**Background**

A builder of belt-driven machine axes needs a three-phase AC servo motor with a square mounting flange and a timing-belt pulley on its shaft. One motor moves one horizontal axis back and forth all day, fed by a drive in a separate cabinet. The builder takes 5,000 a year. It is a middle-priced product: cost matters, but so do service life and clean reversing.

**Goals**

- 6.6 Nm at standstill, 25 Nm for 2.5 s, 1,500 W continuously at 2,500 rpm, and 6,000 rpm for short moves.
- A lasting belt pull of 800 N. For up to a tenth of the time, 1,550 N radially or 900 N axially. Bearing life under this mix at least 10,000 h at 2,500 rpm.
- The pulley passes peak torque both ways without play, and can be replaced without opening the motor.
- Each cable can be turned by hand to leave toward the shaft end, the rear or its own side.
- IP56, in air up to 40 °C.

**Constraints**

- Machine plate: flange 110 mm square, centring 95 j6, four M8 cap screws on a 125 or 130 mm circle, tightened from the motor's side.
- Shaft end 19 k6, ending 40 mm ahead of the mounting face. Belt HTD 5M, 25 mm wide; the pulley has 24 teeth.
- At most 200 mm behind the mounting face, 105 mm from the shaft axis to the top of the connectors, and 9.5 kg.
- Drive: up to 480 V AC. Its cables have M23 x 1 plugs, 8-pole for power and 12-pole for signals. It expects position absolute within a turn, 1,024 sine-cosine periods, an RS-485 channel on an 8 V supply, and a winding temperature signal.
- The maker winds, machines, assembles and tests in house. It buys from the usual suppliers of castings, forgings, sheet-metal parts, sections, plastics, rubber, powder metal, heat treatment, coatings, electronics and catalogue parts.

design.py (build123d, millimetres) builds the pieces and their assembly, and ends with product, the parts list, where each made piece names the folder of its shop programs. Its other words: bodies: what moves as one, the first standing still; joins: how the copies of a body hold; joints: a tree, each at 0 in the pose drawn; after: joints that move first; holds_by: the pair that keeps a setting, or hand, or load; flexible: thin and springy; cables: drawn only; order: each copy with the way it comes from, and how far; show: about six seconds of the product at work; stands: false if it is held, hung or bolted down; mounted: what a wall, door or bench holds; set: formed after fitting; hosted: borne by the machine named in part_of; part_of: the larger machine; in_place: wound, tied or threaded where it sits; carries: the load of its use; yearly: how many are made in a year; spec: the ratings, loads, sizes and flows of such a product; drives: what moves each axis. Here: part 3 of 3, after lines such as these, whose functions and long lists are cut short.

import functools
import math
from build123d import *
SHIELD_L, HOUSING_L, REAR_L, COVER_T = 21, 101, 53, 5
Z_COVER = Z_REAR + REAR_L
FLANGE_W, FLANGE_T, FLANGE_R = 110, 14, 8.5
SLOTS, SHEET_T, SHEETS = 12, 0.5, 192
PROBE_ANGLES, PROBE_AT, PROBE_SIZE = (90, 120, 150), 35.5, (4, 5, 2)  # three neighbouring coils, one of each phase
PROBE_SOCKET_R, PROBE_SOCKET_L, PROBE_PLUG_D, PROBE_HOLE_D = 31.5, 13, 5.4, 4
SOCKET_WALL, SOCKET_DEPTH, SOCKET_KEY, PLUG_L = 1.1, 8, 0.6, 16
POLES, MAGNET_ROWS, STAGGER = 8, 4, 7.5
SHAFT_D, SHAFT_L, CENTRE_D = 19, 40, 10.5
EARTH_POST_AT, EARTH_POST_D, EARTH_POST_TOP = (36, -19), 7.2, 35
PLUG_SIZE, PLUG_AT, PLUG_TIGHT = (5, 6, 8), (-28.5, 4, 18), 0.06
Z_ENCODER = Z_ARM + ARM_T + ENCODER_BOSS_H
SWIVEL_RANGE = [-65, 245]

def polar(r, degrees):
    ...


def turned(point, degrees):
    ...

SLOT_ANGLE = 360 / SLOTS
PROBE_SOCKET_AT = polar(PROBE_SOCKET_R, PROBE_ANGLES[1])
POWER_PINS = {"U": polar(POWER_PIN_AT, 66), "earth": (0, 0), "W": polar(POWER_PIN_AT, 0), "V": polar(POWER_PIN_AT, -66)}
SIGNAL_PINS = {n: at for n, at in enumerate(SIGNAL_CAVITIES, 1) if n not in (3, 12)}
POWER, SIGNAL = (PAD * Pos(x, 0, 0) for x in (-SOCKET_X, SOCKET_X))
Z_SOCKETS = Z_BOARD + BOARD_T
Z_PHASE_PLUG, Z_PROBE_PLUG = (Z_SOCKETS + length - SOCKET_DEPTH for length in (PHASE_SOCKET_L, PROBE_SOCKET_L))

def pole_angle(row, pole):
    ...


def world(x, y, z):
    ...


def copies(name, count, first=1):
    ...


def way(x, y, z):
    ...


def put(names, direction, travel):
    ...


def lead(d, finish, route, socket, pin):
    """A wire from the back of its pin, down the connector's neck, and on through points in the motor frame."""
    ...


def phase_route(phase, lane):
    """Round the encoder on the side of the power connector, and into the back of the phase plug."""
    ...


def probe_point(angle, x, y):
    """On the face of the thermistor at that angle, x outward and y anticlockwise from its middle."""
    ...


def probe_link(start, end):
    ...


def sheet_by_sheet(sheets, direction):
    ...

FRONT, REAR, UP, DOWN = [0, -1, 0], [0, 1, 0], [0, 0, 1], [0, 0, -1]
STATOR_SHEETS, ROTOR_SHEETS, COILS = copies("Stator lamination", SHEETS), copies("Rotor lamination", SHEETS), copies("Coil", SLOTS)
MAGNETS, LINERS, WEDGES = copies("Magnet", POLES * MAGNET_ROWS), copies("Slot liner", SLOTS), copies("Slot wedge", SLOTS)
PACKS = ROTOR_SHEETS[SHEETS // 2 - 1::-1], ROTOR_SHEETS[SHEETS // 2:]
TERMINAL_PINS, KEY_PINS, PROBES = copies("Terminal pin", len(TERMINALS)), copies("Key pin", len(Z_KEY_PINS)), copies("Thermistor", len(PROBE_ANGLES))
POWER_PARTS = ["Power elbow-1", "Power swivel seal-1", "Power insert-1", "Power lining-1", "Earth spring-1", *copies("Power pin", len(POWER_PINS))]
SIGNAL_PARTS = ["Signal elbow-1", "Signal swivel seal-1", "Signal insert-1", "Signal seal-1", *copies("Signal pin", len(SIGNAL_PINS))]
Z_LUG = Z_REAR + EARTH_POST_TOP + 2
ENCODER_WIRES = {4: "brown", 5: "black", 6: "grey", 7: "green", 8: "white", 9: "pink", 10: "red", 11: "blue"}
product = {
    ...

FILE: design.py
    "joins": [
        *[[a, b, "crimp"] for sheets in (STATOR_SHEETS, *PACKS) for a, b in zip(sheets, sheets[1:])],  # the interlocks, clinched in the die
        # The stator is shrunk in at 125 C. Above about 90 C the housing lets go of it: the key pins then take the torque, 170 N each at the peak,
        # lip and pilots keep its place, and the gap of 0.05 at most, filled with retaining compound, costs the winding under 1 K.
        *[[sheet, "Stator housing-1", "press"] for sheet in STATOR_SHEETS],
        *[[pin, "Stator housing-1", "press"] for pin in KEY_PINS + copies("Dowel", 2)],
        *[[sheet, "Shaft-1", "press"] for sheet in ROTOR_SHEETS + copies("Balance disc", 2)],
        ["Balance disc-1", ROTOR_SHEETS[0], "glue"], ["Balance disc-2", ROTOR_SHEETS[-1], "glue"],
        # The impregnating resin bonds caps, coils, liners, wedges and thermistors.
        ["Winding cap-1", STATOR_SHEETS[0], "glue"], ["Terminal cap-1", STATOR_SHEETS[-1], "glue"],
        *[[coil, other, "glue"] for coil, liner in zip(COILS, LINERS) for other in ("Winding cap-1", "Terminal cap-1", liner)],
        *[[wedge, liner, "glue"] for wedge, liner in zip(WEDGES, LINERS)],
        *[[probe, COILS[round(angle / SLOT_ANGLE)], "glue"] for probe, angle in zip(PROBES, PROBE_ANGLES)],
        *[[pin, other, how] for k, pin in enumerate(TERMINAL_PINS) for other, how in (("Terminal cap-1", "press"), (COILS[k // 2], "solder"), ("Star board-1", "solder"))],
        ["Phase socket-1", "Star board-1", "solder"], ["Thermistor socket-1", "Star board-1", "press"],
        *[[magnet, ROTOR_SHEETS[(2 * (k // POLES) + 1) * SHEETS // (2 * MAGNET_ROWS)], "glue"] for k, magnet in enumerate(MAGNETS)],
        *[[magnet, "Bandage-1", "glue"] for magnet in MAGNETS],
        ["Front bearing inner ring-1", "Shaft-1", "press"], ["Rear bearing inner ring-1", "Shaft-1", "press"],
        ["Shaft circlip-1", "Shaft-1", "snap"], ["Bore circlip-1", "Front shield-1", "snap"], ["Lip seal-1", "Front shield-1", "press"],
        # Each plug latches in its socket and comes out by hand
        ["Encoder plug-1", "Encoder case-1", "press"], ["Phase plug-1", "Phase socket-1", "press"], ["Thermistor plug-1", "Thermistor socket-1", "press"],
        *[[f"{socket} swivel sleeve-1", "Connector foot-1", "press"] for socket in ("Power", "Signal")],  # the sleeve's teeth bite into the seat; drawn plain
        *[[f"{socket} snap ring-1", "Connector foot-1", "snap"] for socket in ("Power", "Signal")],
        ["Label-1", "Rear housing-1", "glue"], ["Nameplate-1", "Stator housing-1", "glue"],
        ["Pulley-1", "Guide disc-1", "stake"], ["Pulley-1", "Guide disc-2", "stake"],
        # The sleeve slides on. Its nut, at 33 N m, then wedges it with 10.6 kN between shaft and pulley, so that it holds 75 N m.
        ["Taper sleeve-1", "Shaft-1", "press"], ["Taper sleeve-1", "Pulley-1", "press"],
    ],
    # The swivels have their catalogue range, 310 degrees between the stops inside each connector.
    # At 30 mm apart, each can use only -30 to 210 of it before it meets the other
    "joints": [
        {"name": "shaft", "type": "hinge", "on": "frame", "moves": "rotor", "at": world(0, 0, 0), "axis": FRONT},
        {"name": "power swivel", "type": "hinge", "on": "frame", "moves": "power elbow", "at": list(POWER.position), "axis": [0, 0, -1], "range": SWIVEL_RANGE,
         "after": {"signal swivel": 90}, "holds_by": ["Power swivel sleeve-1", "Power elbow-1"]},
        {"name": "signal swivel", "type": "hinge", "on": "frame", "moves": "signal elbow", "at": list(SIGNAL.position), "axis": UP, "range": SWIVEL_RANGE,
         "after": {"power swivel": 90}, "holds_by": ["Signal swivel sleeve-1", "Signal elbow-1"]},
    ],
    # 104 turns a phase give 0.94 N m an ampere with warm magnets: 6.6 N m at standstill with 7.1 A and 93 W of loss, 25 N m for 2.5 s with 29 A; 370 V at 6000 rpm.
    # Iron loss rises with speed: the motor gives 5.7 N m, 1500 W, for good at its rated 2500 rpm, with 125 W of loss. 6000 rpm is its top speed, for short moves.
    "drives": [{"joint": "shaft", "by": ["Coil-1", "Magnet-1"], "rated": 6.6, "peak": 25, "speed": 36000, "brake": False}],
    # Power rail: from the drive in its cabinet, which fuses it, 3 x 480 V AC at most, 7.1 A, 29 A peak; power pins U, V, W, leads of 1.5 mm2, phase plug and socket,
    # star board, terminal pins, four coils a phase, star point.
    # Earth: the middle power pin, lead of 1.5 mm2, ring lug on the rear housing; a second earth screw outside. The earth spring bonds the power elbow to that pin;
    # the swivel sleeves bond both elbows, and so the cables' screens, to the foot, which is screwed to the bare pad.
    # Encoder rail: from the drive, 8 V, 130 mA, signal pins 10 and 11; sine and cosine on 4, 5, 8, 9 and RS-485 on 6, 7 return to its feedback input.
    # Thermistors: from the drive's temperature input, 2.5 V, 1 mA; signal pins 1 and 2, thermistor plug and socket, three beads in series, one on each phase.
    # They keep to the side of the signal connector, away from the phase leads. There is no brake or fan; the drive's stop input cuts the phases.
    # Each lead has 40 mm of slack in the encoder cavity, for plugging and for the swivel; drawn without it
    "cables": [
        *[lead(2.2, f"{colour} plastic", phase_route(phase, lane), "power", POWER_PINS[phase]) for phase, colour, lane in (("U", "black", 1), ("V", "red", 0), ("W", "blue", -1))],
        lead(2.2, "#9acd32 plastic", [((24, 32, Z_LUG - 7), (0.6, -0.75, 0)), ((EARTH_POST_AT[0], 2, Z_LUG), (0, -1, 0)), ((EARTH_POST_AT[0], EARTH_POST_AT[1] + 8, Z_LUG), (0, -1, 0))],
             "power", POWER_PINS["earth"]),
        *[lead(0.9, "yellow plastic", [((PROBE_SOCKET_AT[0] + side, PROBE_SOCKET_AT[1] + 5, Z_PROBE_PLUG + PLUG_L + 5), (0, -1, 0)),
                                       ((PROBE_SOCKET_AT[0] + side, PROBE_SOCKET_AT[1], Z_PROBE_PLUG + PLUG_L), (0, 0, -1))], "signal", SIGNAL_PINS[pin]) for pin, side in ((1, 1), (2, -1))],
        *[probe_link((probe_point(a, 1, PROBE_SIZE[1] / 2), way(*polar(1, a + 90), 0)), (probe_point(b, 1, -PROBE_SIZE[1] / 2), way(*polar(1, b + 90), 0)))
          for a, b in zip(PROBE_ANGLES, PROBE_ANGLES[1:])],
        *[probe_link((probe_point(angle, -1, side * PROBE_SIZE[1] / 2), way(*polar(1, angle + side * 90), 0)),
                     (world(*turned((PROBE_SOCKET_R, -side * 0.5), PROBE_ANGLES[1]), Z_SOCKETS + 3), REAR)) for angle, side in ((PROBE_ANGLES[0], 1), (PROBE_ANGLES[-1], -1))],
        *[lead(0.9, f"{colour} plastic", [((PLUG_AT[0] + 2 * (k % 2) - 1, PLUG_AT[1] + PLUG_SIZE[1] / 2, Z_ENCODER + PLUG_AT[2] + 1.6 * (k // 2) - 2.4), (0, -1, 0))], "signal", SIGNAL_PINS[pin])
          for k, (pin, colour) in enumerate(ENCODER_WIRES.items())],
    ],
    # Screws go in with thread locker, the earth screws dry on lock washers; the housing screws are drawn up to 3 kN.
    # A foot screw is reached later by turning the connector until its scallop stands over it.
    # Each connector comes with its leads and their plugs or lug on; these drop through the neck's hole, and are plugged in from behind.
    "order": [
        {"put": ["Stator housing-1"]}, put(KEY_PINS, [-1, 0, 0], 10), put("Dowel-1", FRONT, 15), put("Dowel-2", REAR, 15),
        {"group": "stator", "steps": [
            *sheet_by_sheet(STATOR_SHEETS, REAR), put(LINERS, REAR, 105), put("Winding cap-1", FRONT, 10),
            {"group": "terminals", "steps": [{"put": ["Terminal cap-1"]}, put(TERMINAL_PINS, REAR, 10)]}, put("@terminals", REAR, 10),
            {"put": COILS, "in_place": "wound"}, put(WEDGES, REAR, 125), put(PROBES, REAR, 10),
            {"group": "board", "steps": [{"put": ["Star board-1"]}, put(["Phase socket-1", "Thermistor socket-1"], REAR, 10)]}, put("@board", REAR, 10)]},
        put("@stator", REAR, 120), put("Housing seal-1", FRONT, 10), put("Housing seal-2", REAR, 30),
        {"group": "rear end", "steps": [{"put": ["Rear housing-1"]}, put("Wave washer-1", FRONT, 25)]},
        put("@rear end", REAR, 30),
        {"group": "rotor", "steps": [
            {"put": ["Shaft-1"]}, put("Balance disc-1", REAR, 140),
            {"group": "front pack", "steps": sheet_by_sheet(PACKS[0], FRONT)}, put("@front pack", REAR, 140),
            {"group": "rear pack", "steps": sheet_by_sheet(PACKS[1], REAR)}, put("@rear pack", REAR, 90),
            *[put(MAGNETS[row * POLES + k], way(*polar(1, pole_angle(row, k)), 0), 10) for row in range(MAGNET_ROWS) for k in range(POLES)],
            put("Balance disc-2", REAR, 40), {"put": ["Bandage-1"], "in_place": "wound"},
            put(["Rear bearing inner ring-1", "Rear bearing outer ring-1"], REAR, 35),
            {"group": "front end", "steps": [{"put": ["Front shield-1"]}, put(["Front bearing inner ring-1", "Front bearing outer ring-1"], REAR, 25), put("Bore circlip-1", REAR, 10)]},
            put("@front end", FRONT, 70), put("Shaft circlip-1", FRONT, 50), put("Lip seal-1", FRONT, 50),
            # The shaft stands in a hollow anvil, on the step behind its rear journal, so that no force passes a bearing.
            # The free sleeve springs on up to the shoulder; the nut is drawn up last, with the pulley held by its teeth.
            put("Taper sleeve-1", FRONT, 40),
            {"group": "pulley", "steps": [{"put": ["Guide disc-2"]}, put("Pulley-1", FRONT, 10), put("Guide disc-1", FRONT, 10)]},
            put("@pulley", FRONT, 45), put("Clamp nut-1", FRONT, 10)]},
        put("@rotor", FRONT, 150),
        put(copies("Housing screw", 4), FRONT, 140),
        {"group": "encoder", "steps": [{"put": ["Encoder case-1", "Encoder hub-1"]}, put("Torque arm-1", FRONT, 15), put(copies("Arm screw", 2), FRONT, 10)]},
        put("@encoder", REAR, 40),
        put("Encoder screw-1", REAR, 30), put(copies("Post screw", 2), REAR, 30),
        put(copies("Foot seal", 2), UP, 10), put("Connector foot-1", UP, 10), put(copies("Foot screw", 4), UP, 20), put(copies("Lead bush", 2), UP, 20),
        put(["Power swivel sleeve-1", "Power snap ring-1", *POWER_PARTS], UP, 15), put(["Signal swivel sleeve-1", "Signal snap ring-1", *SIGNAL_PARTS], UP, 40),
        put("Earth lug-1", REAR, 25), put("Lock washer-1", REAR, 25), put("Earth screw-1", REAR, 25),
        put("Phase plug-1", REAR, 40), put("Thermistor plug-1", REAR, 40), {"put": ["Encoder plug-1"], "path": [[0, 0, 8], [0, 20, 0]]},
        put("Cover gasket-1", REAR, 10), put("Rear cover-1", REAR, 10), put(copies("Cover screw", 4), REAR, 15),
        put("Earth washer-1", [-1, 0, 0], 10), put("Lock washer-2", [-1, 0, 0], 10), put("Earth screw-2", [-1, 0, 0], 15),
        put("Label-1", UP, 5), put("Nameplate-1", [-1, 0, 0], 5),
    ],
    "show": [
        {"move": {"shaft": 720}, "seconds": 1.5},
        {"move": {"shaft": 630}, "seconds": 0.6},
        {"move": {"power swivel": 180, "signal swivel": 180}, "seconds": 1.2},
        {"move": {"shaft": -720}, "seconds": 1.8},
        {"move": {"power swivel": 0, "signal swivel": 0, "shaft": 0}, "seconds": 1.4},
    ],
    "carries": [{"on": ["Pulley-1"], "newtons": 800}],
    "stands": False,
    "mounted": ["Front shield-1"],
    "part_of": "belt-driven machine axis",
    "spec": {
        "size": [FLANGE_W, Z_COVER + COVER_T + SHAFT_L, None],
        "grams": 8200,  # about 8 kg for the motor, and an estimated 0.2 kg for the pulley
        "mates": [["Front shield-1", "PCD 130"], ["Power elbow-1", "M23x1"], ["Signal elbow-1", "M23x1"]],
        "volts": 480, "watts": 1500, "ip": 56,
        "loads": [{"on": "Pulley-1", "newtons": 1550, "way": [0, 0, -1]}, {"on": "Shaft-1", "newtons": 900, "way": REAR}, {"joint": "shaft", "newton_metres": 25}],
    },
}
